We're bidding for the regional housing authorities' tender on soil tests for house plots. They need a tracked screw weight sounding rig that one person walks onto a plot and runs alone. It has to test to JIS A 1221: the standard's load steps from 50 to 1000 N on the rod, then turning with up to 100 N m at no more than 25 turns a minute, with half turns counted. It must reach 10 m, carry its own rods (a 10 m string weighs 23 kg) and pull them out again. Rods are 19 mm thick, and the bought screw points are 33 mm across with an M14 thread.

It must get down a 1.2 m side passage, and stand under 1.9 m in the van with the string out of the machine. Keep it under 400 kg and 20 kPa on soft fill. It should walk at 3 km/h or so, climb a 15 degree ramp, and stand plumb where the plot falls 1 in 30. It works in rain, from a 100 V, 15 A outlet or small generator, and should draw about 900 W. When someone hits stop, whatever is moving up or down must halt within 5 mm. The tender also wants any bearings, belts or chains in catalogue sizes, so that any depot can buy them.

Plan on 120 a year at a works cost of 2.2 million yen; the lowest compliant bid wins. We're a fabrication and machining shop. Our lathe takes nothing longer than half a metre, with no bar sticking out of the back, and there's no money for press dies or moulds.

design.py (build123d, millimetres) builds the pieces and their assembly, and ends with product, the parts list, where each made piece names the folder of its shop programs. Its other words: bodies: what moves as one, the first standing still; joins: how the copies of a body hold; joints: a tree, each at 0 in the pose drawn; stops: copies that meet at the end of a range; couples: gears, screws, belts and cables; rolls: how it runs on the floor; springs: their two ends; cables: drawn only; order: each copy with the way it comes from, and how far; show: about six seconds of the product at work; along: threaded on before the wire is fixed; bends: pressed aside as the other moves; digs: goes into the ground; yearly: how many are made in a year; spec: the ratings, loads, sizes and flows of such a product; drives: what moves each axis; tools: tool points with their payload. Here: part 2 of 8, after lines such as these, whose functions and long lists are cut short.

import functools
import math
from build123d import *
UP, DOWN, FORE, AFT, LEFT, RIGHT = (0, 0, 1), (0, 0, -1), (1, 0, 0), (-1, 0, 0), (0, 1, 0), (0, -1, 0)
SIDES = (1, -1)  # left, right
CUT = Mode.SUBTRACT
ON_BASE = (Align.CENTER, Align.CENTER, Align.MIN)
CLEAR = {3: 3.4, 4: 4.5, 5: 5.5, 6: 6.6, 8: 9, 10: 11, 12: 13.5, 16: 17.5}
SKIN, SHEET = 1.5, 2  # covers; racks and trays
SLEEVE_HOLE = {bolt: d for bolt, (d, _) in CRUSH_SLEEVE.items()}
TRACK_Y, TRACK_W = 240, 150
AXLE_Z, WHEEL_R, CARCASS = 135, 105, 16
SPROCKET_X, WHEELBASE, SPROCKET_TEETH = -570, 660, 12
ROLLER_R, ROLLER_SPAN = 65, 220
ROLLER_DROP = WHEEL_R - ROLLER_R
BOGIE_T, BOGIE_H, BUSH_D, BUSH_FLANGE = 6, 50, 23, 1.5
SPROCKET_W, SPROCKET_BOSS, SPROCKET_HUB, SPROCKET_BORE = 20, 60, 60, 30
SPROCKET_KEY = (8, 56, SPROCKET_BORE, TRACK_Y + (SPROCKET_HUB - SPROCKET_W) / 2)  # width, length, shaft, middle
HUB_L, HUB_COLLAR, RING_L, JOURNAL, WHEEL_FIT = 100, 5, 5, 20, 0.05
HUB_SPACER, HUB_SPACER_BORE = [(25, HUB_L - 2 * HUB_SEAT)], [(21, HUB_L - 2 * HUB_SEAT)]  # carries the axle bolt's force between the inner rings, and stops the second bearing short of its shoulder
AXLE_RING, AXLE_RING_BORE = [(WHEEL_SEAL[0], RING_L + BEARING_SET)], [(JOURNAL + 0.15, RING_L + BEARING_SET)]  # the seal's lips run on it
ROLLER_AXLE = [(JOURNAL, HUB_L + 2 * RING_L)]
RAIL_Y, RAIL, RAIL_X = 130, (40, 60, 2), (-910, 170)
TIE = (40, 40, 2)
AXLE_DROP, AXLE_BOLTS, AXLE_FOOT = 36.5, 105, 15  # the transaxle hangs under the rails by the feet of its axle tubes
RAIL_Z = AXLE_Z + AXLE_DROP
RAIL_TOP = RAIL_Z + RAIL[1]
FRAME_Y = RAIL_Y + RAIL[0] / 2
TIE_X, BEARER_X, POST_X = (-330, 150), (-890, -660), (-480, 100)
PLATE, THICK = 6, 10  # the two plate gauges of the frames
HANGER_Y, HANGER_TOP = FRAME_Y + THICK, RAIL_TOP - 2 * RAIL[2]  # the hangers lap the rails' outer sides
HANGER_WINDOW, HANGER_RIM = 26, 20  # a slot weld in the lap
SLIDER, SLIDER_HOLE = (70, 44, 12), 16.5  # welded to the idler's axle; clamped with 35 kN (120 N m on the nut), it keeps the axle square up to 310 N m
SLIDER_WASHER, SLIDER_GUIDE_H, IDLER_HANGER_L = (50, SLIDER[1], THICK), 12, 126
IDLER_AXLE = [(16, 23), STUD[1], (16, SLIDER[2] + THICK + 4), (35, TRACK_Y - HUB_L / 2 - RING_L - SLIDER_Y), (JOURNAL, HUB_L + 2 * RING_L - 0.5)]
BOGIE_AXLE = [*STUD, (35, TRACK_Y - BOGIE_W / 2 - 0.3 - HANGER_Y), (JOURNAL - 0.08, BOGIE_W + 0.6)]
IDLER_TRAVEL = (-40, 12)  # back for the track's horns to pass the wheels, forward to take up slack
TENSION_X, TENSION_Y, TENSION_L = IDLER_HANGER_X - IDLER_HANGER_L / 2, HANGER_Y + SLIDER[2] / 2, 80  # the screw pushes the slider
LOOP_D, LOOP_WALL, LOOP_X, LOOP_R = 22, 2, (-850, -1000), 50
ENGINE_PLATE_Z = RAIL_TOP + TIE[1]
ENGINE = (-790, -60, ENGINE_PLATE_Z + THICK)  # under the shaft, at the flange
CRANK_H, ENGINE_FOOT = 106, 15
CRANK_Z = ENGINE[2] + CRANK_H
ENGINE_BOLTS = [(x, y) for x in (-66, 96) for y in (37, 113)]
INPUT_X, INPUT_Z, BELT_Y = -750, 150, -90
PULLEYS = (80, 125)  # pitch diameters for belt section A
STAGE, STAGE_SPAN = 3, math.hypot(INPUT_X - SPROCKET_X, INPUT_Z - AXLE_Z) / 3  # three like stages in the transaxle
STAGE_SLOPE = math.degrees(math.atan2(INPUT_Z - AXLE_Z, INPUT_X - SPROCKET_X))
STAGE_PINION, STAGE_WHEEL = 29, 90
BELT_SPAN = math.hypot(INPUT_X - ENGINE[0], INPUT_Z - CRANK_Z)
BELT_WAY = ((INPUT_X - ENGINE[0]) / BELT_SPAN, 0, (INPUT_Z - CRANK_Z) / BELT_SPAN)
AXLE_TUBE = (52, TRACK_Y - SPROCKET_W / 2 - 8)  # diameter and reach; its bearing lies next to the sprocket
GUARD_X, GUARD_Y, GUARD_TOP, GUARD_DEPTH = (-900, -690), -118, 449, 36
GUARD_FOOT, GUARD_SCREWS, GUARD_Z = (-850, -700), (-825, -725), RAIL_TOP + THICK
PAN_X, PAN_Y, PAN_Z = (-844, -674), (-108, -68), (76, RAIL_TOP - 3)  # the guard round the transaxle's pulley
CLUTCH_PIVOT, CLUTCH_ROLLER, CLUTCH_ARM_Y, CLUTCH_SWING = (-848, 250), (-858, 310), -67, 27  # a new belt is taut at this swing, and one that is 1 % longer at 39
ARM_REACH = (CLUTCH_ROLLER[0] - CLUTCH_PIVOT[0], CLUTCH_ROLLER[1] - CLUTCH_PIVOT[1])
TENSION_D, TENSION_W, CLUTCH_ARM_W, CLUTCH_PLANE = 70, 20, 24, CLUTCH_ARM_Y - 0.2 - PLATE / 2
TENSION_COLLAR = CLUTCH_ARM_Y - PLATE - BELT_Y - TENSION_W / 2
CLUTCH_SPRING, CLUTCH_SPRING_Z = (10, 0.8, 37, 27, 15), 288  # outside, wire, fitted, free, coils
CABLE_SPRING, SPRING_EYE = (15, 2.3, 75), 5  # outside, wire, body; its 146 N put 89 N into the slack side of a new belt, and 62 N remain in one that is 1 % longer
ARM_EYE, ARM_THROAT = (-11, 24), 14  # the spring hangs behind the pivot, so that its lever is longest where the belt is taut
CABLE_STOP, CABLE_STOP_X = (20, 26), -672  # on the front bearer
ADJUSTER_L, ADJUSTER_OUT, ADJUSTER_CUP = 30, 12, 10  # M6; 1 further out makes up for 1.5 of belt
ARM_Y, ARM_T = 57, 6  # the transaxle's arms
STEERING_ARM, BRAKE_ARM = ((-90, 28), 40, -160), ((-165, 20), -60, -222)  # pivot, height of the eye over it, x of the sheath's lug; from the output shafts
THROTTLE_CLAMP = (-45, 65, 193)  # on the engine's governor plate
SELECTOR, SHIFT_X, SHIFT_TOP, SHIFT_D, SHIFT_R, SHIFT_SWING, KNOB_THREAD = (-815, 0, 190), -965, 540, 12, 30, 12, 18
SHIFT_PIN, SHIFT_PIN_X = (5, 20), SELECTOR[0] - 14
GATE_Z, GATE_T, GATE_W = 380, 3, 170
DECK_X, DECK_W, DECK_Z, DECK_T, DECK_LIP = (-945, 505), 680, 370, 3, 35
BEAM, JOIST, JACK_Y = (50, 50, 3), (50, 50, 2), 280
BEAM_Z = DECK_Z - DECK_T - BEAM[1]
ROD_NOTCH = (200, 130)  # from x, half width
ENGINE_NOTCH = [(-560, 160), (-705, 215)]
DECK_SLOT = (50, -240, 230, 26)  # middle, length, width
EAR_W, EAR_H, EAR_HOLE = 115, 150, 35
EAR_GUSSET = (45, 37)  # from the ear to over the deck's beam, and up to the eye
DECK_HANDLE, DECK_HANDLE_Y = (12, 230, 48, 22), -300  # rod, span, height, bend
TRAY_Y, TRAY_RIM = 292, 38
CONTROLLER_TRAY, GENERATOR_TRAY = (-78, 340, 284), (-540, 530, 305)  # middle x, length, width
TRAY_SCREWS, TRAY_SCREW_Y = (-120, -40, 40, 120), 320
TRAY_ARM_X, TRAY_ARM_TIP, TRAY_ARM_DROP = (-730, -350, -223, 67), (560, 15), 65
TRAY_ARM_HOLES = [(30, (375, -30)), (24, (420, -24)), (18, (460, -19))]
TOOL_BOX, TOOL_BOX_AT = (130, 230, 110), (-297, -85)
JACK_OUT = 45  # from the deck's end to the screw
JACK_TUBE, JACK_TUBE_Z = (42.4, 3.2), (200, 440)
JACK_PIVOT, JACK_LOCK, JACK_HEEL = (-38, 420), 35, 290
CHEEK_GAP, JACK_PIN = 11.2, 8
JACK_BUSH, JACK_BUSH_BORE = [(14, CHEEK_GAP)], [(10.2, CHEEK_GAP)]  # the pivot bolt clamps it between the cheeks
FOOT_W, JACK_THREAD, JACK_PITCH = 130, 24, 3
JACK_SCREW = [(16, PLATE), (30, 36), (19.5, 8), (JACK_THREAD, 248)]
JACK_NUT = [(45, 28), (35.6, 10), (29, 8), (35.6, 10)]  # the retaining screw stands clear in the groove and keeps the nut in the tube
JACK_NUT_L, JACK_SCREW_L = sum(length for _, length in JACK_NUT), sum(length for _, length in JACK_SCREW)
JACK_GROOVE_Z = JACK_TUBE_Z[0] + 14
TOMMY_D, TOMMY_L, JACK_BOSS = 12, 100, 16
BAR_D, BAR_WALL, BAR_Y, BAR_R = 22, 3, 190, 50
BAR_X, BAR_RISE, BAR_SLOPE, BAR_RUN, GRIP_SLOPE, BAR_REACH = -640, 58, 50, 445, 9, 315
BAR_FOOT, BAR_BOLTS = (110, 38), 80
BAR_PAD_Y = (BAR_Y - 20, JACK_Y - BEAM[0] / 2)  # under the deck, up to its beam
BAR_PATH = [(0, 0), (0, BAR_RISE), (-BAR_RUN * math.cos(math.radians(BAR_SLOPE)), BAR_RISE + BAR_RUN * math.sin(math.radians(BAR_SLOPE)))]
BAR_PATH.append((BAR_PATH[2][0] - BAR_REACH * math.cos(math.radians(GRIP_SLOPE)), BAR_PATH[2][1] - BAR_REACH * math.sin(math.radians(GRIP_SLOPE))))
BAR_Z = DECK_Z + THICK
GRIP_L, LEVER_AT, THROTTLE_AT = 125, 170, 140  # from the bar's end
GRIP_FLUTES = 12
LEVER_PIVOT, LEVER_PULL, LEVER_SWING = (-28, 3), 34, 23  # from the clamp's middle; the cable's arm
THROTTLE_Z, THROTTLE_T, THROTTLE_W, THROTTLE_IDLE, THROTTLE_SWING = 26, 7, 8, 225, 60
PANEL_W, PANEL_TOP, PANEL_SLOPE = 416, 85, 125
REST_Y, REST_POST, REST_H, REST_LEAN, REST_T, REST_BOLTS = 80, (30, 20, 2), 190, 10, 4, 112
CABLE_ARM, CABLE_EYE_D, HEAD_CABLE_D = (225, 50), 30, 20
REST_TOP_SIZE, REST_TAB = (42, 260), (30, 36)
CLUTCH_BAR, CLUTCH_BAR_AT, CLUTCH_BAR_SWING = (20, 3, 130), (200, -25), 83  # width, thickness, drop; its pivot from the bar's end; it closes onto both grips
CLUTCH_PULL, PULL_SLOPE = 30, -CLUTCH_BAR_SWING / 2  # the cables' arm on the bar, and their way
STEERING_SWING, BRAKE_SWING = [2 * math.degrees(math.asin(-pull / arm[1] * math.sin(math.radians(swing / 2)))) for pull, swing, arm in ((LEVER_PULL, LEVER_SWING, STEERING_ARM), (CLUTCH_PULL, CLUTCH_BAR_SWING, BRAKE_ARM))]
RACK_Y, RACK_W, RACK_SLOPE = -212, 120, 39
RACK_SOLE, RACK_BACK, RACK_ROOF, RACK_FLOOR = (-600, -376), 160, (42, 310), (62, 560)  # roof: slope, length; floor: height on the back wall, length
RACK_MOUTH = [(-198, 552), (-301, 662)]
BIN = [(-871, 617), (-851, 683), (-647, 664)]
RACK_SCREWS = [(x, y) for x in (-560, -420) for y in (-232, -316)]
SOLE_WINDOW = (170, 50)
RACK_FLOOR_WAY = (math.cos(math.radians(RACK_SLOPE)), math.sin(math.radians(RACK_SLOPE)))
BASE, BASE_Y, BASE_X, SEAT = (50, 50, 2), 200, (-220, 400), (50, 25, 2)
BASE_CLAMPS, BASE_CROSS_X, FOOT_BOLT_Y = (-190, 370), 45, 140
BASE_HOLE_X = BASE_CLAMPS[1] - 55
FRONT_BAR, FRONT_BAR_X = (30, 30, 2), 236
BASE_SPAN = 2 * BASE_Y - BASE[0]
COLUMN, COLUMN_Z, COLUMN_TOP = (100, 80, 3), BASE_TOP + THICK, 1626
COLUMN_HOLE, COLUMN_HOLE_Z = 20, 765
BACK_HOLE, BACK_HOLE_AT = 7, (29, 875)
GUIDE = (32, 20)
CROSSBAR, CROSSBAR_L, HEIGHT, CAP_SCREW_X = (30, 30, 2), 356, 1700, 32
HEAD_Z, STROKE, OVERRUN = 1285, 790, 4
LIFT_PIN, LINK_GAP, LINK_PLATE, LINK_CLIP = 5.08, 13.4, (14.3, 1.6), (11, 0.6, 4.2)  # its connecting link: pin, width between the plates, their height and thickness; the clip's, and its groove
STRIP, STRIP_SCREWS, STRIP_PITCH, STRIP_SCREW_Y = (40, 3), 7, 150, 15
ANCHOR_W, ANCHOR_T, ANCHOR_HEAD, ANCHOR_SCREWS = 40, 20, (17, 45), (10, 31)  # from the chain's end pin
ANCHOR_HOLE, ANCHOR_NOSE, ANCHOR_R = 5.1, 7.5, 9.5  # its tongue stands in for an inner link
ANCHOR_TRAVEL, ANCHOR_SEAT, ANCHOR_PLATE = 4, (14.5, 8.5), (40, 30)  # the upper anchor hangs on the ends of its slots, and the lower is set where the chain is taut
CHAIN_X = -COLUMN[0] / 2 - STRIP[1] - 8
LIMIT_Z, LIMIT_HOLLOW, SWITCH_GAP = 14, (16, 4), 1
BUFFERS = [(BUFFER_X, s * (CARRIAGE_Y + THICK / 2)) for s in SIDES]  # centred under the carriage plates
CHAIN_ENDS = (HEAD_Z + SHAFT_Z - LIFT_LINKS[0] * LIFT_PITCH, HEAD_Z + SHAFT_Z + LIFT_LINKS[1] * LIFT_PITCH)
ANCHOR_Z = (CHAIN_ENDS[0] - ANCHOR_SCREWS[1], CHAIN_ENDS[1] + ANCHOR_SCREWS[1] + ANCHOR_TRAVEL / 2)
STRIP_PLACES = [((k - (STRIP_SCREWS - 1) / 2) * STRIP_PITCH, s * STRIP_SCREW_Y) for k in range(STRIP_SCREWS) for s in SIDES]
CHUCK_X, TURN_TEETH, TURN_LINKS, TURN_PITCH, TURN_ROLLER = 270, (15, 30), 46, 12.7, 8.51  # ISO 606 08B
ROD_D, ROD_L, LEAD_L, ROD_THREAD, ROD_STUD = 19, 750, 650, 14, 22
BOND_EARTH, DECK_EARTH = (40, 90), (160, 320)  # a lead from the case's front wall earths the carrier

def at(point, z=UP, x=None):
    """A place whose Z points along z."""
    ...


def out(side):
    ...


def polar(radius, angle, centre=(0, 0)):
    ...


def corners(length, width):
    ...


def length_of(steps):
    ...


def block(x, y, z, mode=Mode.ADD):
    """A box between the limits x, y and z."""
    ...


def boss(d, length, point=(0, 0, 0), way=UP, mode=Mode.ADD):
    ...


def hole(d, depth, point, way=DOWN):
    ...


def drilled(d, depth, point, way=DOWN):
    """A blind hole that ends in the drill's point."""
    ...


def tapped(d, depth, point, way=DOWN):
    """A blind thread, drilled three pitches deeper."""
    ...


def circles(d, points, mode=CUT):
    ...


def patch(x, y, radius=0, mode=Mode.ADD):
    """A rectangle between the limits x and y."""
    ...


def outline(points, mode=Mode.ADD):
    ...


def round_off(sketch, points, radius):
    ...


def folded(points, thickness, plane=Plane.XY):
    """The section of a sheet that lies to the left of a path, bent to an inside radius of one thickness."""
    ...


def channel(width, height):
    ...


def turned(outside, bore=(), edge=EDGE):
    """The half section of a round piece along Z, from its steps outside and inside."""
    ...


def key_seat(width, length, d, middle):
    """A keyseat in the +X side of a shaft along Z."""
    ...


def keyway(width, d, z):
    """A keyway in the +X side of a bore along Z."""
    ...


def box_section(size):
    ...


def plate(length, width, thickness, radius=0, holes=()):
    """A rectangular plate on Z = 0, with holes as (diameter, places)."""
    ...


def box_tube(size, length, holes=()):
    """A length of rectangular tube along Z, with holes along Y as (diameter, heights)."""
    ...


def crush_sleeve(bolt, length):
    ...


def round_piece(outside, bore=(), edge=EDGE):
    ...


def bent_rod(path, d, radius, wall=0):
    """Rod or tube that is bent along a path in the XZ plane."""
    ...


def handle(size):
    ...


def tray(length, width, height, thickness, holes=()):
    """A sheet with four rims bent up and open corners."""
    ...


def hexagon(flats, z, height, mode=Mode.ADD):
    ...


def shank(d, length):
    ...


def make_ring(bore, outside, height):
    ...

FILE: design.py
def make_hub_spacer():
    return round_piece(HUB_SPACER, HUB_SPACER_BORE)


def make_axle_ring():
    return round_piece(AXLE_RING, AXLE_RING_BORE)


def make_roller_axle():
    with BuildPart() as part:
        revolve(turned(ROLLER_AXLE), Axis.Z)
        tapped(10, 18, (0, 0, 0), UP)
        tapped(10, 18, (0, 0, length_of(ROLLER_AXLE)))
    return part.part


def stub_axle(steps):
    with BuildPart() as part:
        revolve(turned(steps), Axis.Z)
        tapped(10, 20, (0, 0, length_of(steps)))
    return part.part


def make_idler_axle():
    return stub_axle(IDLER_AXLE)


def make_bogie_axle():
    return stub_axle(BOGIE_AXLE)


def make_bogie_plate():
    ends = [(s * ROLLER_SPAN / 2, -ROLLER_DROP) for s in SIDES]
    with BuildPart() as part:
        with BuildSketch():
            SlotArc(Edge.make_three_point_arc(ends[0], (0, 0), ends[1]), BOGIE_H)
            circles(BUSH_D, [(0, 0)])
            circles(CLEAR[10], ends)
        extrude(amount=BOGIE_T)
    return part.part


def make_bogie_bush():
    return round_piece([(30, BUSH_FLANGE), (BUSH_D, BOGIE_T + 4)], [(JOURNAL, BUSH_FLANGE + BOGIE_T + 4)], 0.3)


# Carrier frame


def make_frame_rail():
    return box_tube(RAIL, RAIL_X[1] - RAIL_X[0], [(SLEEVE_HOLE[10], [SPROCKET_X + s * AXLE_BOLTS / 2 - RAIL_X[0] for s in SIDES])])


def make_guard_pad():
    return plate(24, 24, THICK, 3, [(6, [(0, 0)])])


def make_rail_sleeve():
    return crush_sleeve(10, RAIL[1])


def make_frame_tie():
    return box_tube(TIE, 2 * RAIL_Y - RAIL[0])


def make_engine_bearer():
    return box_tube(TIE, 2 * FRAME_Y)


def make_frame_post():
    return box_tube(TIE, BEAM_Z - THICK - RAIL_TOP)


def make_post_pad():
    return plate(54, 54, THICK, 4, [(10, [(0, 0)])])


def hanger(length, flare, slot):
    drop = HANGER_TOP - AXLE_Z
    with BuildPart() as part:
        with BuildSketch() as sketch:
            outline([(-length / 2 - flare, drop), (-length / 2, -28), (length / 2, -28), (length / 2 + flare, drop)])
            round_off(sketch, [(s * length / 2, -28) for s in SIDES], 10)
            SlotCenterToCenter(slot, CLEAR[16], mode=CUT) if slot else Circle(CLEAR[16] / 2, mode=CUT)
            with Locations((0, (RAIL_Z + HANGER_TOP) / 2 - AXLE_Z)):
                SlotOverall(length + 2 * (flare - HANGER_RIM), HANGER_WINDOW, mode=CUT)
        extrude(amount=THICK)
    return part.part


def make_idler_hanger():
    return hanger(IDLER_HANGER_L, 0, IDLER_TRAVEL[1] - IDLER_TRAVEL[0])


def make_bogie_hanger():
    return hanger(70, 15, 0)


def make_idler_slider():
    return plate(*SLIDER, 3, [(SLIDER_HOLE, [(0, 0)])])


def make_slider_washer():
    return plate(*SLIDER_WASHER, 6, [(SLIDER_HOLE, [(0, 0)])])


def make_slider_guide():
    """The ground presses the slider up against it; it is welded along its top and ends."""
    return plate(IDLER_HANGER_L - 2 * PLATE, SLIDER_GUIDE_H, THICK)


def make_tension_lug():
    return plate(2 * (TENSION_Y - FRAME_Y), 36, THICK, 0, [(10, [(0, 0)])])


def make_engine_plate():
    (rear, near), (front, far) = ENGINE_BOLTS[0], ENGINE_BOLTS[-1]
    with BuildPart() as part:
        with BuildSketch():
            patch((BEARER_X[0] - ENGINE[0] - 12, BEARER_X[1] - ENGINE[0] + 12), (near - 17, far + 17), 6)
            patch((rear + 14, front - 14), (near + 6, far - 6), 12, CUT)
            circles(8, ENGINE_BOLTS)
        extrude(amount=THICK)
    return part.part


LOOP_PATH = [(-RAIL_Y, 0), (-RAIL_Y, LOOP_X[0] - LOOP_X[1]), (RAIL_Y, LOOP_X[0] - LOOP_X[1]), (RAIL_Y, 0)]
SHIFT_PATH = [(SELECTOR[0] + 20 - SHIFT_X, 0), (0, 0), (0, SHIFT_TOP - SELECTOR[2])]


def make_rear_loop():
    return bent_rod(LOOP_PATH, LOOP_D, LOOP_R, LOOP_WALL)


def make_shift_gate():
    rear = SHIFT_X - RAIL_X[0] - 30
    throw = (GATE_Z - SELECTOR[2]) * math.tan(math.radians(SHIFT_SWING)) + SHIFT_D / 2 / math.cos(math.radians(SHIFT_SWING))
    top = GATE_Z - RAIL_TOP
    with BuildPart() as part:
        extrude(folded([(0, 5), (0, top), (rear, top), (rear, top - 28)], GATE_T, Plane.XZ), amount=GATE_W / 2, both=True)
        with BuildSketch(Plane.XY.offset(top)):
            with Locations((SHIFT_X - RAIL_X[0], 0)):
                SlotOverall(2 * throw, SHIFT_D + 3, rotation=90)
        extrude(amount=-GATE_T, mode=CUT)
        hole(3, GATE_T, (0, CLUTCH_PLANE, CLUTCH_SPRING_Z - RAIL_TOP), AFT)  # the clutch spring is hooked in here
    return part.part


def make_shift_lever():
    with BuildPart() as part:
        add(bent_rod(SHIFT_PATH, SHIFT_D, SHIFT_R))
        hole(SHIFT_PIN[0], SHIFT_D, (SHIFT_PIN_X - SHIFT_X, 0, SHIFT_D / 2))
    return part.part


def make_shift_pin():
    d, length = SHIFT_PIN
    with BuildPart() as part:
        revolve(turned([(d, length)], [(d - 2, length)], 0.3), Axis.Z)
        block((0, d), (-0.3, 0.3), (0, length), CUT)
    return part.part


def make_shift_knob():
    with BuildPart() as part:
        revolve(turned([(25, 50)], edge=4), Axis.Z)
        hole(SHIFT_D, KNOB_THREAD, (0, 0, 0), UP)
    return part.part


# Engine and transmission


def make_engine():
    barrel = Plane(origin=(0, 65, CRANK_H), x_dir=LEFT, z_dir=(*polar(1, 25)[:1], 0, polar(1, 25)[1]))
    with BuildPart() as part:
        block((-50, 75), (7, 127), (ENGINE_FOOT - 1, 184))  # crankcase
        fillet(part.edges().filter_by(Axis.Y), 18)
        block((-81, 111), (23, 127), (0, ENGINE_FOOT))
        for x, y in ENGINE_BOLTS:
            hole(CLEAR[8], ENGINE_FOOT, (x, y, 0), UP)
        with Locations(barrel.location):
            Cylinder(42, 145, align=ON_BASE)
            with Locations(*[(0, 0, 90 + 9 * k) for k in range(6)]):
                Box(106, 100, 3)  # cooling fins
            with Locations((0, 0, 157)):
                Box(100, 90, 28)  # cylinder head
            with Locations((0, 0, 183)):
                Box(84, 64, 25)  # valve cover
        boss(30, 56, (150, 45, 180))  # exhaust pipe
        for y in (35, 105):
            block((-30, 30), (y - 10, y + 10), (170, 232))  # tank brackets
        x, y, z = THROTTLE_CLAMP
        block((x, x + 40), (y - 12, y + 12), (170, z + 7))  # governor plate
        hole(6, 12, THROTTLE_CLAMP, FORE)
        boss(110, 8, (0, 0, CRANK_H), LEFT)
        hole(20.2, 30, (0, 0, CRANK_H), LEFT)
    return part.part


def make_engine_covers():
    with BuildPart() as part:
        block((122, 222), (4, 96), (236, 316))  # silencer
        block((118, 222), (104, 206), (236, 324))  # air cleaner
        fillet(part.edges().filter_by(Axis.Z, reverse=True).filter_by_position(Axis.Z, 300, 330), 12)
        block((140, 180), (90, 160), (226, 240))
        with Locations(*[(172, 4, 250 + 12 * k) for k in range(4)]):
            Box(70, 6, 5, mode=CUT)
    return part.part


def make_engine_shroud():
    with BuildPart() as part:
        with BuildSketch(Plane.XZ.offset(-127)):
            with Locations((0, CRANK_H)):
                Circle(96)
                Rectangle(150, 110, rotation=25, align=(Align.MIN, Align.CENTER))
        extrude(amount=-72)
        boss(156, 38, (0, 199, CRANK_H), LEFT)  # recoil starter
        fillet(part.edges().sort_by(Axis.Y)[-1], 10)
        with Locations(at((0, 237, CRANK_H), LEFT)):
            with PolarLocations(46, 14):
                Box(30, 7, 12, mode=CUT)
        boss(16, 30, (-55, 218, CRANK_H + 45), (-0.7, 0, 0.7))
        boss(16, 44, (-78, 196, CRANK_H + 68), LEFT)  # pull handle
        boss(26, 16, (-90, 163, CRANK_H), AFT)  # stop switch
    return part.part


def make_engine_tank():
    with BuildPart() as part:
        with BuildSketch(Plane.XY.offset(232)):
            patch((-125, 84), (18, 222), 32)
        extrude(amount=96)
        fillet(part.edges().group_by(Axis.Z)[-1], 22)
        with BuildSketch(Plane.XY.offset(268)):
            patch((-129, 88), (14, 226), 36)  # welded seam
        extrude(amount=3)
        boss(56, 16, (-20, 120, 328))
    return part.part


def make_crankshaft():
    with BuildPart() as part:
        boss(20, 72, (0, 0, -28))
        key_seat(6, 28, 20, 28)
    return part.part


def pulley(pitch_d, bore, key):
    r = pitch_d / 2 + 3.3
    with BuildPart() as part:
        with BuildSketch(Plane.XZ):
            outline([(bore / 2, -24), (bore / 2 + 11, -24), (bore / 2 + 11, -10), (r, -10), (r, -6.5), (r - 12, -2.13), (r - 12, 2.13), (r, 6.5), (r, 10), (bore / 2, 10)])
        revolve(axis=Axis.Z)
        keyway(key, bore, (-24, 10))
        hole(6, 12, (0, bore / 2 + 11, -17), RIGHT)
    return part.part


def make_engine_pulley():
    return pulley(PULLEYS[0], 20, 6)


def make_transaxle_pulley():
    return pulley(PULLEYS[1], 15, 5)


def make_v_belt():
    """X runs from the engine's pulley to the transaxle's."""
    # It hangs slack until the roller comes in; it is drawn as the roller then holds it
    roller = Vector(CLUTCH_PIVOT) + Vector(ARM_REACH).rotate(Axis.Z, -CLUTCH_SWING) - Vector(ENGINE[0], CRANK_Z)
    roller = roller.rotate(Axis.Z, -math.degrees(math.atan2(BELT_WAY[2], BELT_WAY[0])))
    wheels = [((0, 0), PULLEYS[0] / 2), ((BELT_SPAN, 0), PULLEYS[1] / 2), ((roller.X, roller.Y), -TENSION_D / 2 - 3)]
    runs = list(zip(wheels, [*wheels[1:], wheels[0]]))
    leans = [math.degrees(math.atan2(b[1] - a[1], b[0] - a[0]) + math.acos((ra - rb) / math.dist(a, b))) for (a, ra), (b, rb) in runs]
    with BuildPart() as part:
        with BuildLine() as line:
            for ((a, ra), (b, rb)), lean, next_lean in zip(runs, leans, [*leans[1:], leans[0]]):
                wrap = (next_lean - lean) % 360 - 360 * (rb > 0)
                Line(polar(ra, lean, a), polar(rb, lean, b))
                ThreePointArc(*[polar(rb, lean + share * wrap, b) for share in (0, 0.5, 1)])
        with BuildSketch(Plane(origin=(*polar(wheels[0][1], leans[0]), 0), x_dir=(*polar(1, leans[0]), 0), z_dir=(*polar(1, leans[0] - 90), 0))):
            outline([(3.3, -6.5), (3.3, 6.5), (-4.7, 3.59), (-4.7, -3.59)])
        sweep(path=line.wire())
    return part.part


def arm_eye(arm, swing):
    """The eye of one of the transaxle's arms at rest, half its swing off the upright."""
    pivot, reach, _ = arm
    return polar(reach, 90 + swing / 2, pivot)


TRANSAXLE_ARMS = [(STEERING_ARM, STEERING_SWING, side) for side in SIDES] + [(BRAKE_ARM, BRAKE_SWING, 1)]


def make_transaxle():
    """Two-speed gearbox with steering clutches and parking brake; the origin lies between the output shafts."""
    inlet, (tube, reach) = (INPUT_X - SPROCKET_X, INPUT_Z - AXLE_Z), AXLE_TUBE
    selector = (SELECTOR[0] - SPROCKET_X, 0, SELECTOR[2] - AXLE_Z)
    with BuildPart() as part:
        for grow, half in ((0, 52), (7, 6)):  # the two shells, and the flange between them
            with BuildSketch(Plane.XZ):
                Circle(68 + grow)
                circles(104 + 2 * grow, [inlet], Mode.ADD)
                outline([(0, -68 - grow), (inlet[0], inlet[1] - 52 - grow), (inlet[0], inlet[1] + 52 + grow), (0, 68 + grow)])
            extrude(amount=half, both=True)
        boss(tube, 2 * reach, (0, -reach, 0), LEFT)
        boss(34, 60, selector, FORE)
        for side in SIDES:
            with BuildSketch(Plane.XY.offset(AXLE_DROP)):
                with Locations((0, side * RAIL_Y)):
                    RectangleRounded(140, 38, 11)
                circles(13, [(end * AXLE_BOLTS / 2, side * RAIL_Y) for end in SIDES])
            extrude(amount=-AXLE_FOOT)
            with BuildSketch(Plane.XZ.offset(side * RAIL_Y)):
                outline([(-38, AXLE_DROP - AXLE_FOOT), (-20, -10), (20, -10), (38, AXLE_DROP - AXLE_FOOT)])
            extrude(amount=12, both=True)
        hole(SPROCKET_BORE + 0.2, 2 * reach, (0, -reach, 0), LEFT)
        for arm, swing, side in TRANSAXLE_ARMS:
            ((x, z), height, lug), (_, eye) = arm, arm_eye(arm, swing)
            block((lug, lug + 8), (side * 46, side * (ARM_Y + 8)), (eye - math.copysign(30, height), eye + math.copysign(9, height)))  # lug for the cable's adjuster
            hole(6, 8, (lug, side * ARM_Y, eye), FORE)
            hole(12.1, 9, (x, side * 52, z), out(-side))
        with BuildSketch(Plane.XZ):
            SlotArc(Edge.make_line((0, 0), polar(2 * STAGE_SPAN, STAGE_SLOPE)), STAGE_WHEEL + 6)
            circles(STAGE_PINION + 4, [inlet], Mode.ADD)
        extrude(amount=30, both=True, mode=CUT)
        for k in (1, 2):
            x, z = polar(k * STAGE_SPAN, STAGE_SLOPE)
            hole(15.2, 84, (x, -42, z), LEFT)
        hole(15.2, 94, (inlet[0], -52, inlet[1]), LEFT)
        hole(20.2, 30, selector, FORE)
    return part.part


def transaxle_arm(length):
    """Its shaft points to -Z, into the case, where a spring turns it back."""
    with BuildPart() as part:
        with BuildSketch():
            SlotArc(Edge.make_line((0, 0), (length, 0)), 14)
            Circle(11)
            circles(6, [(length, 0)])
        extrude(amount=ARM_T / 2, both=True)
        boss(18, ARM_Y - 52.1, way=DOWN)
        boss(12, ARM_Y - 43.5, way=DOWN)
    return part.part


def make_steering_arm():
    return transaxle_arm(STEERING_ARM[1])


def make_brake_arm():
    return transaxle_arm(-BRAKE_ARM[1])


def make_output_shaft():
    seat = TRACK_Y - SPROCKET_W / 2
    end = seat + SPROCKET_HUB - 0.5
    with BuildPart() as part:
        boss(25, seat, (0, 0, 0.5))
        boss(STAGE_WHEEL, 12, (0, 0, 0.5))  # the transaxle's gears are drawn without teeth
        boss(SPROCKET_BORE, end - 32, (0, 0, end), DOWN)
        boss(40, seat - AXLE_TUBE[1] - 0.5, (0, 0, seat), DOWN)
        key_seat(*SPROCKET_KEY)
        hole(10, 22, (0, 0, end))
    return part.part


def make_input_shaft():
    with BuildPart() as part:
        boss(15, 144, (0, 0, -41))
        boss(STAGE_PINION, 12, (0, 0, 16))
        key_seat(5, 25, 15, 86)
    return part.part


def make_countershaft():
    return round_piece([(15, 12), (STAGE_PINION, 45), (STAGE_WHEEL, 12), (STAGE_PINION, 1), (15, 12)])


def make_selector():
    with BuildPart() as part:
        boss(20, 55, (0, 0, -29))
        hole(SHIFT_D + 0.1, 46, (0, 0, 26))
        hole(SHIFT_PIN[0], 20, (0, 10, SELECTOR[0] - SHIFT_PIN_X), RIGHT)
    return part.part


def make_belt_guard():
    (rear, front), low = GUARD_X, ENGINE_PLATE_Z + 4
    with BuildPart() as part:
        ends = [(front, GUARD_Y + GUARD_DEPTH), (front, GUARD_Y), (rear, GUARD_Y), (rear, GUARD_Y + GUARD_DEPTH)]
        extrude(folded(ends, SKIN, Plane.XY.offset(low)), amount=GUARD_TOP - low - 2 * SKIN)
        extrude(folded([(-FRAME_Y, GUARD_Z), (GUARD_Y, GUARD_Z), (GUARD_Y, low)], SKIN, Plane.YZ.offset(GUARD_FOOT[0])), amount=GUARD_FOOT[1] - GUARD_FOOT[0])
        extrude(folded([(GUARD_Y, low), (GUARD_Y, GUARD_TOP - SKIN), (ENGINE[1] - 6, GUARD_TOP - SKIN)], SKIN, Plane.YZ.offset(rear + SKIN)), amount=front - rear - 2 * SKIN)
        for x in GUARD_SCREWS:
            hole(CLEAR[6], SKIN, (x, -RAIL_Y, GUARD_Z), UP)
    return part.part


def make_pulley_guard():
    (rear, front), (wall, edge), (low, top), foot = PAN_X, PAN_Y, PAN_Z, RAIL_Z - THICK
    with BuildPart() as part:
        extrude(folded([(rear, edge), (rear, wall), (front, wall), (front, edge)], SKIN, Plane.XY.offset(low + 2 * SKIN)), amount=foot - low - 4 * SKIN)
        extrude(folded([(wall, foot - 2 * SKIN), (wall, low), (edge, low)], SKIN, Plane.YZ.offset(rear + 2 * SKIN)), amount=front - rear - 4 * SKIN)
        extrude(folded([(-FRAME_Y, foot - SKIN), (wall, foot - SKIN), (wall, low + 2 * SKIN)], SKIN, Plane.YZ.offset(GUARD_SCREWS[0] - 12)), amount=GUARD_SCREWS[1] - GUARD_SCREWS[0] + 24)
        block((rear, rear + SKIN), (wall + 6, edge), (foot - 2 * SKIN, top))  # the rear flange goes up to the engine's bearer
        for x in GUARD_SCREWS:
            hole(CLEAR[6], SKIN, (x, -RAIL_Y, foot))
    return part.part


def make_clutch_lug():
    with BuildPart() as part:
        with BuildSketch() as sketch:
            patch((BEARER_X[0] + TIE[0] / 2 - CLUTCH_PIVOT[0], 13), (-14, 14))
            round_off(sketch, [(13, -14), (13, 14)], 8)
            circles(8, [(0, 0)])
        extrude(amount=THICK)
    return part.part


def make_clutch_arm():
    heel, hook = ENGINE_PLATE_Z - CLUTCH_PIVOT[1], (RAIL_X[0] + CLUTCH_SPRING[1] + CLUTCH_SPRING[2] - CLUTCH_PIVOT[0], CLUTCH_SPRING_Z - CLUTCH_PIVOT[1])
    low, high = [polar(ARM_THROAT, CLUTCH_SWING - s * 60, ARM_EYE) for s in SIDES]
    with BuildPart() as part:
        with BuildSketch() as sketch:
            SlotArc(Edge.make_line((0, 0), ARM_REACH), CLUTCH_ARM_W)
            patch((-32, 0), (heel, heel + 9))  # the heel lies on the rear bearer when the clutch is out
            patch((hook[0], 0), (heel, hook[1] + 7))
            outline([low, polar(50, 0, low), polar(50, 2 * CLUTCH_SWING, high), high], CUT)  # room for the cable's spring over the whole swing
            round_off(sketch, [low, high], 3)
            circles(10.2, [(0, 0)])
            circles(8, [ARM_REACH])
            circles(3, [(hook[0] + 4.5, hook[1])])
            circles(SPRING_EYE, [ARM_EYE])
        extrude(amount=PLATE)
    return part.part


def make_clutch_spring():
    outside, wire, fitted, _, _ = CLUTCH_SPRING
    return make_ring(outside - 2 * wire, outside, fitted)  # it pulls, hooked into the shift gate and the arm; coils and hooks are left out


def make_cable_spring():
    """The origin is the middle of the loop that hangs in the clutch arm."""
    outside, wire, body = CABLE_SPRING
    loop = (outside - wire) / 2
    with BuildPart() as part:
        boss(outside, body, (0, 0, loop))  # its closed coils are drawn as one body
        with Locations(at((0, 0, 0), LEFT), at((0, 0, body + 2 * loop), LEFT)):
            Torus(loop, wire / 2)
    return part.part

def make_cable_stop():
    """Takes the M6 adjuster of a Bowden cable."""
    return plate(*CABLE_STOP, PLATE, 0, [(6, [(0, 0)])])


def make_cable_adjuster():
    with BuildPart() as part:
        hexagon(8, 0, ADJUSTER_CUP)
        shank(6, ADJUSTER_L)
        hole(5.5, ADJUSTER_CUP - 2, (0, 0, ADJUSTER_CUP))
        hole(2.8, ADJUSTER_CUP + ADJUSTER_L, (0, 0, ADJUSTER_CUP))
    return part.part


def make_shoulder_screw(d, shoulder, length, thread_l):
    with BuildPart() as part:
        boss(1.6 * shoulder, 0.7 * shoulder, (0, 0, length))
        hexagon(shoulder / 2, length + 0.3 * shoulder, shoulder, CUT)
        boss(shoulder, length)
        shank(d, thread_l)
    return part.part


def make_tension_stud():
    with BuildPart() as part:
        revolve(turned([(16, TENSION_COLLAR), (12, TENSION_W), (16, 3)], edge=0.3), Axis.Z)
        hexagon(6, TENSION_COLLAR + TENSION_W - 2, 5, CUT)
        shank(8, 16)
    return part.part


def make_tension_roller():
    width = TENSION_W - 0.2
    with BuildPart() as part:
        add(make_ring(12.1, TENSION_D, width))
        for z, way in ((0, UP), (width, DOWN)):
            with Locations(at((0, 0, z), way)):
                add(make_ring(36, TENSION_D - 5, 8), mode=CUT)
    return part.part


# Deck

TRAY_PLACES = [(middle + x, TRAY_SCREW_Y) for middle in (CONTROLLER_TRAY[0], GENERATOR_TRAY[0]) for x in TRAY_SCREWS]


def make_deck():
    rear, front = DECK_X
    (near_x, near_y), (far_x, far_y) = ENGINE_NOTCH
    half = [(rear - 1, far_y), (far_x, far_y), (far_x, near_y), (near_x, near_y)]
    with BuildPart() as part:
        extrude(folded([(DECK_W / 2, -DECK_LIP), (DECK_W / 2, 0), (-DECK_W / 2, 0), (-DECK_W / 2, -DECK_LIP)], DECK_T, Plane.YZ.offset(rear)), amount=front - rear)
        with BuildSketch() as openings:
            outline([*half, *[(x, -y) for x, y in half[::-1]]])
            round_off(openings, [(x, s * y) for x, y in half[1:] for s in SIDES], 12)
            patch((ROD_NOTCH[0], front + 20), (-ROD_NOTCH[1], ROD_NOTCH[1]), 15)
            with Locations(DECK_SLOT[:2]):
                SlotOverall(*DECK_SLOT[2:])
            circles(CLEAR[10], [(x, s * RAIL_Y) for x in POST_X for s in SIDES] + [(x, s * BASE_Y) for x in BASE_CLAMPS for s in SIDES], Mode.ADD)
            circles(CLEAR[8], [(BAR_X + a * BAR_BOLTS / 2, s * BAR_Y) for a in SIDES for s in SIDES], Mode.ADD)
            circles(CLEAR[6], RACK_SCREWS + TRAY_PLACES, Mode.ADD)
            circles(4, [DECK_EARTH], Mode.ADD)
        extrude(amount=-DECK_T, mode=CUT)
    return part.part


def make_deck_beam():
    return box_tube(BEAM, DECK_X[1] - DECK_X[0] - 2 * THICK)


def make_beam_cap():
    return plate(*BEAM[:2], THICK, 2 * BEAM[2])


def make_deck_joist():
    half = JACK_Y - BEAM[0] / 2
    return box_tube(JOIST, 2 * half, [(SLEEVE_HOLE[10], [half + s * RAIL_Y for s in SIDES])])


def make_handlebar_pad():
    return plate(BAR_FOOT[0], BAR_PAD_Y[1] - BAR_PAD_Y[0], THICK, 0, [(8, [(s * BAR_BOLTS / 2, BAR_Y - sum(BAR_PAD_Y) / 2) for s in SIDES])])


def make_tray_arm():
    """Its outline lies in Y and the height over the deck; the notch takes the deck's lip."""
    beam, edge, (reach, tip) = JACK_Y + BEAM[0] / 2, DECK_W / 2, TRAY_ARM_TIP
    notch = [(edge, 0), (edge, -DECK_LIP), (edge - 2 * DECK_T, -DECK_LIP), (edge - 2 * DECK_T, -DECK_T)]
    with BuildPart() as part:
        with BuildSketch() as sketch:
            outline([(beam, -DECK_T), (beam, -TRAY_ARM_DROP), (edge + 10, -TRAY_ARM_DROP), (reach, -tip), (reach, 0), *notch])
            round_off(sketch, [(beam, -TRAY_ARM_DROP), (edge + 10, -TRAY_ARM_DROP), (reach, -tip)], 8)
            for d, place in TRAY_ARM_HOLES:
                circles(d, [place])
        extrude(amount=PLATE)
    return part.part


def make_beam_sleeve():
    return crush_sleeve(10, BEAM[1])


def make_seat_sleeve():
    return crush_sleeve(10, SEAT[1])


def make_base_seat():
    return box_tube(SEAT, BASE_X[1] - BASE_X[0], [(SLEEVE_HOLE[10], [x - BASE_X[0] for x in BASE_CLAMPS])])


def make_lashing_ear():
    eye = (0, EAR_H - EAR_W / 2)
    with BuildPart() as part:
        with BuildSketch():
            patch((-EAR_W / 2, EAR_W / 2), (0, eye[1]))
            circles(EAR_W, [eye], Mode.ADD)
            circles(EAR_HOLE, [eye])
        extrude(amount=PLATE)
    return part.part


def make_ear_gusset():
    reach, height = EAR_GUSSET
    with BuildPart() as part:
        with BuildSketch():
            outline([(0, 0), (reach, 0), (reach, 10), (10, height), (0, height)])
        extrude(amount=PLATE)
    return part.part


def make_deck_handle():
    return handle(DECK_HANDLE)


def side_tray(size):
    _, length, width = size
    return tray(length, width, TRAY_RIM, SHEET, [(CLEAR[6], [(x, TRAY_SCREW_Y - TRAY_Y - width / 2) for x in TRAY_SCREWS]), (10, [(0, width / 2 - 25)])])


def make_controller_tray():
    return side_tray(CONTROLLER_TRAY)


def make_generator_tray():
    return side_tray(GENERATOR_TRAY)


def make_tool_box():
    length, width, height = TOOL_BOX
    with BuildPart() as part:
        extrude(folded(channel(length, height), SKIN, Plane.XZ), amount=width / 2, both=True)
    return part.part


def make_tool_box_end():
    with BuildPart() as part:
        with BuildSketch() as sketch:
            patch((-TOOL_BOX[0] / 2, TOOL_BOX[0] / 2), (0, TOOL_BOX[2]))
            fillet(sketch.vertices().group_by(Axis.Y)[0], 2 * SKIN)
        extrude(amount=SKIN)
    return part.part


# Jacks; the origin of the plates is the pivot


def make_jack_cheek():
    deck, deck_end, low = DECK_Z - JACK_PIVOT[1], -JACK_PIVOT[0] - JACK_OUT, BEAM_Z - JACK_PIVOT[1]
    with BuildPart() as part:
        with BuildSketch() as sketch:
            outline([(deck_end, deck), (deck_end, low), (14, low), (14, 14), (-28, 14), (-62, deck)])
            round_off(sketch, [(14, low), (14, 14), (-28, 14)], 13.5)
            circles(10.4, [(0, 0)])
            circles(JACK_PIN + 0.4, [(0, -JACK_LOCK)])
        extrude(amount=PLATE)
    return part.part


def make_jack_bush():
    return round_piece(JACK_BUSH, JACK_BUSH_BORE)


def make_jack_blade():
    reach, heel = JACK_PIVOT[1] - DECK_Z, JACK_HEEL - JACK_PIVOT[1]
    tube, deck_end = -JACK_PIVOT[0] - JACK_TUBE[0] / 2, -JACK_PIVOT[0] - JACK_OUT
    with BuildPart() as part:
        with BuildSketch():
            Circle(reach - 1)
            patch((-reach, 0), (-reach, 0), mode=Mode.INTERSECT)
            patch((-reach, tube), (0, 16))  # its tail lands on the deck when the jack is swung out
            patch((deck_end, tube), (heel, 0))  # its heel bears on the beam's cap
            circles(JACK_BUSH[0][0] + 0.3, [(0, 0)])
            circles(JACK_PIN + 0.3, [(0, -JACK_LOCK), (-JACK_LOCK, 0)])
        extrude(amount=THICK)
    return part.part


def make_jack_tube():
    d, wall = JACK_TUBE
    with BuildPart() as part:
        with BuildSketch():
            Circle(d / 2)
            Circle(d / 2 - wall, mode=CUT)
        extrude(amount=JACK_TUBE_Z[1] - JACK_TUBE_Z[0])
        hole(CLEAR[6], 2 * wall, (d / 2, 0, JACK_GROOVE_Z - JACK_TUBE_Z[0]), AFT)
    return part.part


def make_jack_cap():
    d, wall = JACK_TUBE
    with BuildPart() as part:
        boss(d, 3)
        fillet(part.edges().sort_by(Axis.Z)[-1], 2)
        boss(d - 2 * wall + 0.04, 8, way=DOWN)
        hole(d - 2 * wall - 4, 8, (0, 0, 0))
    return part.part


def make_jack_boss():
    return plate(JACK_BOSS, JACK_BOSS, PLATE, 3, [(6, [(0, 0)])])


def make_jack_nut():
    return round_piece(JACK_NUT, [(JACK_THREAD, JACK_NUT_L)])


def make_tommy_pin():
    with BuildPart() as part:
        boss(TOMMY_D, TOMMY_L)
    return part.part


def make_jack_screw():
    with BuildPart() as part:
        revolve(turned(JACK_SCREW), Axis.Z)
        tapped(8, 16, (0, 0, JACK_SCREW_L))
    return part.part


def make_jack_foot():
    return plate(FOOT_W, FOOT_W, PLATE, 14, [(JACK_SCREW[0][0] + 0.4, [(0, 0)]), (9, corners(FOOT_W - 36, FOOT_W - 36))])


def make_lock_pin():
    with BuildPart() as part:
        boss(JACK_PIN, 30, way=DOWN)
        boss(12, 9)
        with Locations(at((0, 0, 17), FORE)):
            Torus(11, 1.2)
    return part.part


# Handlebars and mast rest


def make_handlebar():
    return bent_rod(BAR_PATH, BAR_D, BAR_R, BAR_WALL)


def make_handlebar_foot():
    return plate(*BAR_FOOT, THICK, 8, [(CLEAR[8], [(s * BAR_BOLTS / 2, 0) for s in SIDES]), (8, [(0, 0)])])


def make_grip():
    with BuildPart() as part:
        revolve(turned([(34, 6), (31, GRIP_L - 14), (34, 8)], edge=1.5), Axis.Z)
        hole(BAR_D - 0.6, GRIP_L - 4, (0, 0, 0), UP)
        with BuildSketch(Plane.XY.offset(10)):
            with PolarLocations(16, GRIP_FLUTES):
                Circle(1.5)
        extrude(amount=GRIP_L - 22, mode=CUT)
    return part.part


LEVER_NIPPLE = (LEVER_PIVOT[0] - LEVER_PULL, LEVER_PIVOT[1])


def make_lever_bracket():
    (x, z), (wire, _) = LEVER_PIVOT, LEVER_NIPPLE
    with BuildPart() as part:
        boss(32, 22, (0, 0, -11))
        with BuildSketch(Plane.XZ):
            outline([(-10, -11), (-10, 11), (x - 10, 11), (wire - 8, z - 6), (wire - 8, -11)])
        extrude(amount=8, both=True)
        boss(9, 26, (wire, 0, -10), DOWN)  # cable adjuster
        hole(5.5, 40, (wire, 0, 0))
        hole(BAR_D, 22, (0, 0, -11), UP)
        block((wire - 9, x + 9), (-4.1, 4.1), (z - 8, 12), CUT)
        boss(6, 16, (x, -8, z), LEFT)
    return part.part


def make_steering_lever():
    tip = (-85, 150)
    with BuildPart() as part:
        with BuildSketch(Plane.XZ):
            SlotArc(Edge.make_line(LEVER_PIVOT, LEVER_NIPPLE), 16)
            SlotArc(Edge.make_three_point_arc((-48, LEVER_PIVOT[1]), (-56, 75), tip), 13)
            circles(16, [tip], Mode.ADD)
            circles(6.1, [LEVER_PIVOT, LEVER_NIPPLE])
        extrude(amount=4, both=True)
    return part.part


def make_throttle_case():
    """The handlebar runs along X, and the lever turns about Z."""
    ends = [polar(40, THROTTLE_IDLE + turn) for turn in (0, THROTTLE_SWING)]
    with BuildPart() as part:
        boss(34, THROTTLE_Z + THROTTLE_T - 8, (0, 0, 13))
        fillet(part.edges().sort_by(Axis.Z)[-1], 3)
        boss(30, 18, (-9, 0, 0), FORE)
        hole(BAR_D, 18, (-9, 0, 0), FORE)
        with BuildSketch(Plane.XY.offset(THROTTLE_Z)):
            Circle(12.1)
            outline([(0, 0), *ends])
            for end in ends:
                SlotArc(Edge.make_line((0, 0), end), THROTTLE_W)
        extrude(amount=THROTTLE_T, mode=CUT)
        boss(9, 14, (14, 0, THROTTLE_Z + THROTTLE_T / 2), FORE)  # cable adjuster
        hole(5.5, 20, (8, 0, THROTTLE_Z + THROTTLE_T / 2), FORE)
    return part.part


def make_throttle_lever():
    with BuildPart() as part:
        with BuildSketch():
            Circle(12)
            patch((0, 40), (-THROTTLE_W / 2, THROTTLE_W / 2))
            patch((32, 70), (-7, 7), 5)
        extrude(amount=THROTTLE_T - 0.2)
    return part.part


def on_grip(along, across, origin=(0, 0)):
    """A place forward along the handlebar's last straight, and over it."""
    return polar(across, GRIP_SLOPE + 90, polar(along, GRIP_SLOPE, origin))


# The panel's underside touches both bars along their slope and at the crest of their bend.
CREST = polar(BAR_R / math.cos(math.radians(BAR_SLOPE + GRIP_SLOPE) / 2), 270 - (BAR_SLOPE - GRIP_SLOPE) / 2, BAR_PATH[2])
PANEL_Z = BAR_Z + CREST[1] + BAR_R + BAR_D / 2
PANEL_X = BAR_X + CREST[0] + (BAR_R + BAR_D / 2) * math.tan(math.radians(BAR_SLOPE / 2))
REST_X = PANEL_X - 30
REST_Z = PANEL_Z + SHEET + REST_T
BAR_PIVOT = on_grip(*CLUTCH_BAR_AT, (BAR_X + BAR_PATH[3][0], BAR_Z + BAR_PATH[3][1]))
BAR_LUG_Y = BAR_Y - 12
PULL_WAY = (math.cos(math.radians(PULL_SLOPE)), 0, math.sin(math.radians(PULL_SLOPE)))
BAR_STOP = polar((CLUTCH_BAR[0] - CABLE_STOP[1] * PULL_WAY[2]) / 2 / PULL_WAY[0], PULL_SLOPE, (0, -CLUTCH_PULL))  # the released bar hangs against the cable stops


def make_handle_panel():
    with BuildPart() as part:
        extrude(folded([(-PANEL_TOP, 0), (0, 0), polar(PANEL_SLOPE, -BAR_SLOPE)], SHEET, Plane.XZ), amount=PANEL_W / 2, both=True)
        for side in SIDES:
            hole(CLEAR[6], SHEET, (REST_X - PANEL_X, side * REST_BOLTS, 0), UP)
    return part.part


def make_bar_lug():
    top = -CLUTCH_BAR_AT[1] - math.sqrt((BAR_D / 2) ** 2 - (BAR_Y - BAR_LUG_Y - PLATE) ** 2)
    heel = on_grip(-13, -10)
    with BuildPart() as part:
        with BuildSketch() as sketch:
            outline([heel, on_grip(-13, top), on_grip(30, top), *[polar(side * CABLE_STOP[1] / 2, PULL_SLOPE + 90, BAR_STOP) for side in SIDES]])
            round_off(sketch, [heel], 12)
            circles(6, [(0, 0)])
        extrude(amount=PLATE)
    return part.part


def make_clutch_bar():
    width, thickness, drop = CLUTCH_BAR
    span = 2 * (BAR_LUG_Y - 0.3)
    with BuildPart() as part:
        extrude(folded([(y, z - drop) for y, z in channel(span, drop + width / 2)], thickness, Plane.YZ), amount=width / 2, both=True)
        fillet(part.edges().filter_by(Axis.Y).group_by(Axis.Z)[-1], width / 2 - 2)
        hole(8.3, span, (0, span / 2, 0), RIGHT)
        hole(6, span, (0, span / 2, -CLUTCH_PULL), RIGHT)  # for the cables' nipples
    return part.part


def make_rest_foot():
    return plate(44, 2 * REST_BOLTS + 26, REST_T, 5, [(CLEAR[6], [(0, s * REST_BOLTS) for s in SIDES])])


def make_rest_post():
    with BuildPart() as part:
        extrude(box_section(REST_POST), amount=REST_H, both=True)
        slope = (-math.sin(math.radians(REST_LEAN)), 0, math.cos(math.radians(REST_LEAN)))
        for side in SIDES:
            split(bisect_by=Plane(origin=(0, 0, side * REST_H / 2), z_dir=slope), keep=Keep.BOTTOM if side > 0 else Keep.TOP)
    return part.part


def make_rest_rung():
    return make_ring(LOOP_D - 2 * LOOP_WALL, LOOP_D, 2 * REST_Y - REST_POST[1])


def make_rest_top():
    reach, y = CABLE_ARM
    with BuildPart() as part:
        with BuildSketch():
            RectangleRounded(*REST_TOP_SIZE, 5)
            patch((0, reach), (y - 13, y + 13))
            circles(50, [CABLE_ARM], Mode.ADD)
            circles(CABLE_EYE_D, [CABLE_ARM])
            patch((reach - 11, reach + 11), (y, y + 30), mode=CUT)  # the head cable is laid in here, and its grommet keeps it in
        extrude(amount=PLATE)
    return part.part


def make_rest_tab():
    with BuildPart() as part:
        with BuildSketch() as sketch:
            patch((-REST_TAB[0] / 2, REST_TAB[0] / 2), (0, REST_TAB[1]))
            fillet(sketch.vertices().group_by(Axis.Y)[-1], 8)
        extrude(amount=REST_T)
    return part.part


def make_cable_grommet():
    lip = 4
    with BuildPart() as part:
        with BuildSketch(Plane.XZ) as section:
            patch((HEAD_CABLE_D / 2 + 0.5, CABLE_EYE_D / 2 + 1.5), (-lip, PLATE + lip))
            fillet(section.vertices().group_by(Axis.X)[0], lip)
            patch((CABLE_EYE_D / 2, CABLE_EYE_D), (0, PLATE), mode=CUT)
        revolve(axis=Axis.Z)
    return part.part


# Rod rack; the origin is the rear edge of its sole


def on_rack(along, across):
    return (along * RACK_FLOOR_WAY[0] - across * RACK_FLOOR_WAY[1], along * RACK_FLOOR_WAY[1] + across * RACK_FLOOR_WAY[0])


def from_sole(points):
    return [(x - RACK_SOLE[0], z - DECK_Z) for x, z in points]


RACK_INSIDE = RACK_W - 2 * SHEET
KEEPER_L = 120  # holds the butts of the rods down
RACK_CORNER = on_rack(0, RACK_BACK)
RACK_EAVES = polar(RACK_ROOF[1], RACK_ROOF[0], RACK_CORNER)
BIN_FRONT_X = BIN[2][0] - RACK_SOLE[0]
BIN_FOOT = (BIN_FRONT_X, RACK_CORNER[1] + (BIN_FRONT_X - RACK_CORNER[0]) * math.tan(math.radians(RACK_ROOF[0])))
SOLE_L = RACK_SOLE[1] - RACK_SOLE[0]
CHUTE = [(SOLE_L, PLATE), from_sole(RACK_MOUTH)[0]]


def make_rack_side():
    lip = [on_rack(RACK_FLOOR[1], RACK_FLOOR[0] - 8), on_rack(RACK_FLOOR[1], RACK_FLOOR[0] + 26)]
    with BuildPart() as part:
        with BuildSketch() as sketch:
            outline([(0, 0), (SOLE_L, 0), *CHUTE, from_sole(RACK_MOUTH)[1], *lip, RACK_EAVES, BIN_FOOT, *from_sole(BIN)[::-1], RACK_CORNER])
            round_off(sketch, [*lip, CHUTE[1], *from_sole(BIN)[1:]], 4)
        extrude(amount=SHEET)
    return part.part


def make_rack_roof():
    with BuildPart() as part:
        extrude(folded([RACK_EAVES, RACK_CORNER, on_rack(0, 12)], SHEET, Plane.XZ), amount=RACK_INSIDE / 2, both=True)
    return part.part


def make_rack_floor():
    return plate(RACK_FLOOR[1] - SHEET, RACK_INSIDE, SHEET)


def make_rack_keeper():
    return plate(KEEPER_L, RACK_INSIDE, SHEET)


def make_rack_chute():
    return plate(math.dist(*CHUTE) - 6, RACK_INSIDE, SHEET)


def make_rack_sole():
    middle = (sum(RACK_SOLE) / 2, RACK_Y - RACK_W / 2)
    with BuildPart() as part:
        with BuildSketch():
            Rectangle(SOLE_L, RACK_INSIDE)
            RectangleRounded(*SOLE_WINDOW, 10, mode=CUT)
            circles(6, [(x - middle[0], y - middle[1]) for x, y in RACK_SCREWS])
        extrude(amount=PLATE)
    return part.part


def make_bin_floor():
    low, top = from_sole(BIN)[:2]
    start = Vector(RACK_CORNER) + (Vector(low) - Vector(RACK_CORNER)).normalized() * 3
    with BuildPart() as part:
        extrude(folded([(top[0] - 1, top[1] - 4), low, (start.X, start.Y)], SHEET, Plane.XZ), amount=RACK_INSIDE / 2, both=True)
    return part.part


def make_bin_front():
    return plate(BIN[2][1] - DECK_Z - BIN_FOOT[1] - 4, RACK_INSIDE, SHEET)


# Base and mast


def make_base_tube():
    return box_tube(BASE, BASE_X[1] - BASE_X[0], [(SLEEVE_HOLE[10], [x - BASE_X[0] for x in BASE_CLAMPS]), (CLEAR[10], [BASE_HOLE_X - BASE_X[0]])])


def make_base_cross_tube():
    return box_tube(BASE, BASE_SPAN, [(SLEEVE_HOLE[12], [BASE_SPAN / 2 + s * FOOT_BOLT_Y for s in SIDES])])


def make_base_sleeve():
    return crush_sleeve(10, BASE[1])


def make_mast_sleeve():
    return crush_sleeve(12, BASE[1])


def make_base_front_bar():
    return box_tube(FRONT_BAR, BASE_SPAN)


def make_rod_guide():
    with BuildPart() as part:
        with BuildSketch():
            patch((FRONT_BAR_X - CHUCK_X - 10, 26), (-36, 36), 6)
            with Locations((20, 0)):
                SlotCenterToCenter(40, ROD_D + 3, mode=CUT)
        extrude(amount=PLATE)
    return part.part


def make_mast_foot():
    holes = [(CLEAR[12], corners(2 * BASE_CROSS_X, 2 * FOOT_BOLT_Y)), (8, BUFFERS), (20, [(0, 0)])]
    return plate(2 * BASE_CROSS_X + BASE[0], BASE_SPAN, THICK, 6, holes)


def make_column():
    with BuildPart() as part:
        add(box_tube(COLUMN, COLUMN_TOP - COLUMN_Z))
        hole(COLUMN_HOLE, COLUMN[2], (COLUMN[0] / 2, 0, COLUMN_HOLE_Z - COLUMN_Z), AFT)
        with BuildSketch(Plane(origin=(-COLUMN[0] / 2, 0, -COLUMN_Z), x_dir=LEFT, z_dir=FORE)):
            circles(BACK_HOLE, [(s * BACK_HOLE_AT[0], BACK_HOLE_AT[1]) for s in SIDES], Mode.ADD)
            circles(CLEAR[8], [(s * ANCHOR_SCREWS[0], z) for z in ANCHOR_Z for s in SIDES], Mode.ADD)
            circles(3, [(y, sum(CHAIN_ENDS) / 2 + z) for z, y in STRIP_PLACES], Mode.ADD)
        extrude(amount=COLUMN[2], mode=CUT)
    return part.part


def make_column_cap():
    return plate(*COLUMN[:2], THICK, 2 * COLUMN[2], [(8, [(s * CAP_SCREW_X, 0) for s in SIDES])])


def guide_rail(drop):
    with BuildPart() as part:
        Box(*GUIDE, COLUMN_TOP + THICK - COLUMN_Z, align=ON_BASE)
        drilled(*LIMIT_HOLLOW, (0, GUIDE[1] / 2, HEAD_Z + LIMIT_Z - drop - COLUMN_Z), RIGHT)  # a limit switch opens over this hollow
    return part.part


def make_left_guide_rail():
    return guide_rail(0)


def make_right_guide_rail():
    return guide_rail(STROKE - OVERRUN)


def make_chain_strip():
    return plate(CHAIN_ENDS[1] - CHAIN_ENDS[0] - 30, *STRIP, 0, [(CLEAR[3], STRIP_PLACES)])


def make_chain_anchor():
    """Z = 0 lies on the column, and Y runs from the chain's end pin away from the chain."""
    tongue = LINK_GAP / 2 - 0.1
    with BuildPart() as part:
        with BuildSketch() as sketch:
            patch((-ANCHOR_W / 2, ANCHOR_W / 2), ANCHOR_HEAD, 3)
            patch((-tongue, tongue), (-ANCHOR_NOSE, ANCHOR_HEAD[1]), 1)
            round_off(sketch, [(s * tongue, ANCHOR_HEAD[0]) for s in SIDES], ANCHOR_R)
        extrude(amount=ANCHOR_T)
        for width, depth in (ANCHOR_SEAT, (CLEAR[8], ANCHOR_T)):
            with BuildSketch(Plane.XY.offset(ANCHOR_T)):
                with Locations(*[(s * ANCHOR_SCREWS[0], ANCHOR_SCREWS[1]) for s in SIDES]):
                    SlotCenterToCenter(ANCHOR_TRAVEL, width, rotation=90)
            extrude(amount=-depth, mode=CUT)
        hole(ANCHOR_HOLE, 2 * tongue, (tongue, 0, -COLUMN[0] / 2 - CHAIN_X), AFT)
    return part.part


def make_anchor_plate():
    """Welded inside the column, near its open end."""
    return plate(*ANCHOR_PLATE, THICK, 2, [(8, [(s * ANCHOR_SCREWS[0], 0) for s in SIDES])])
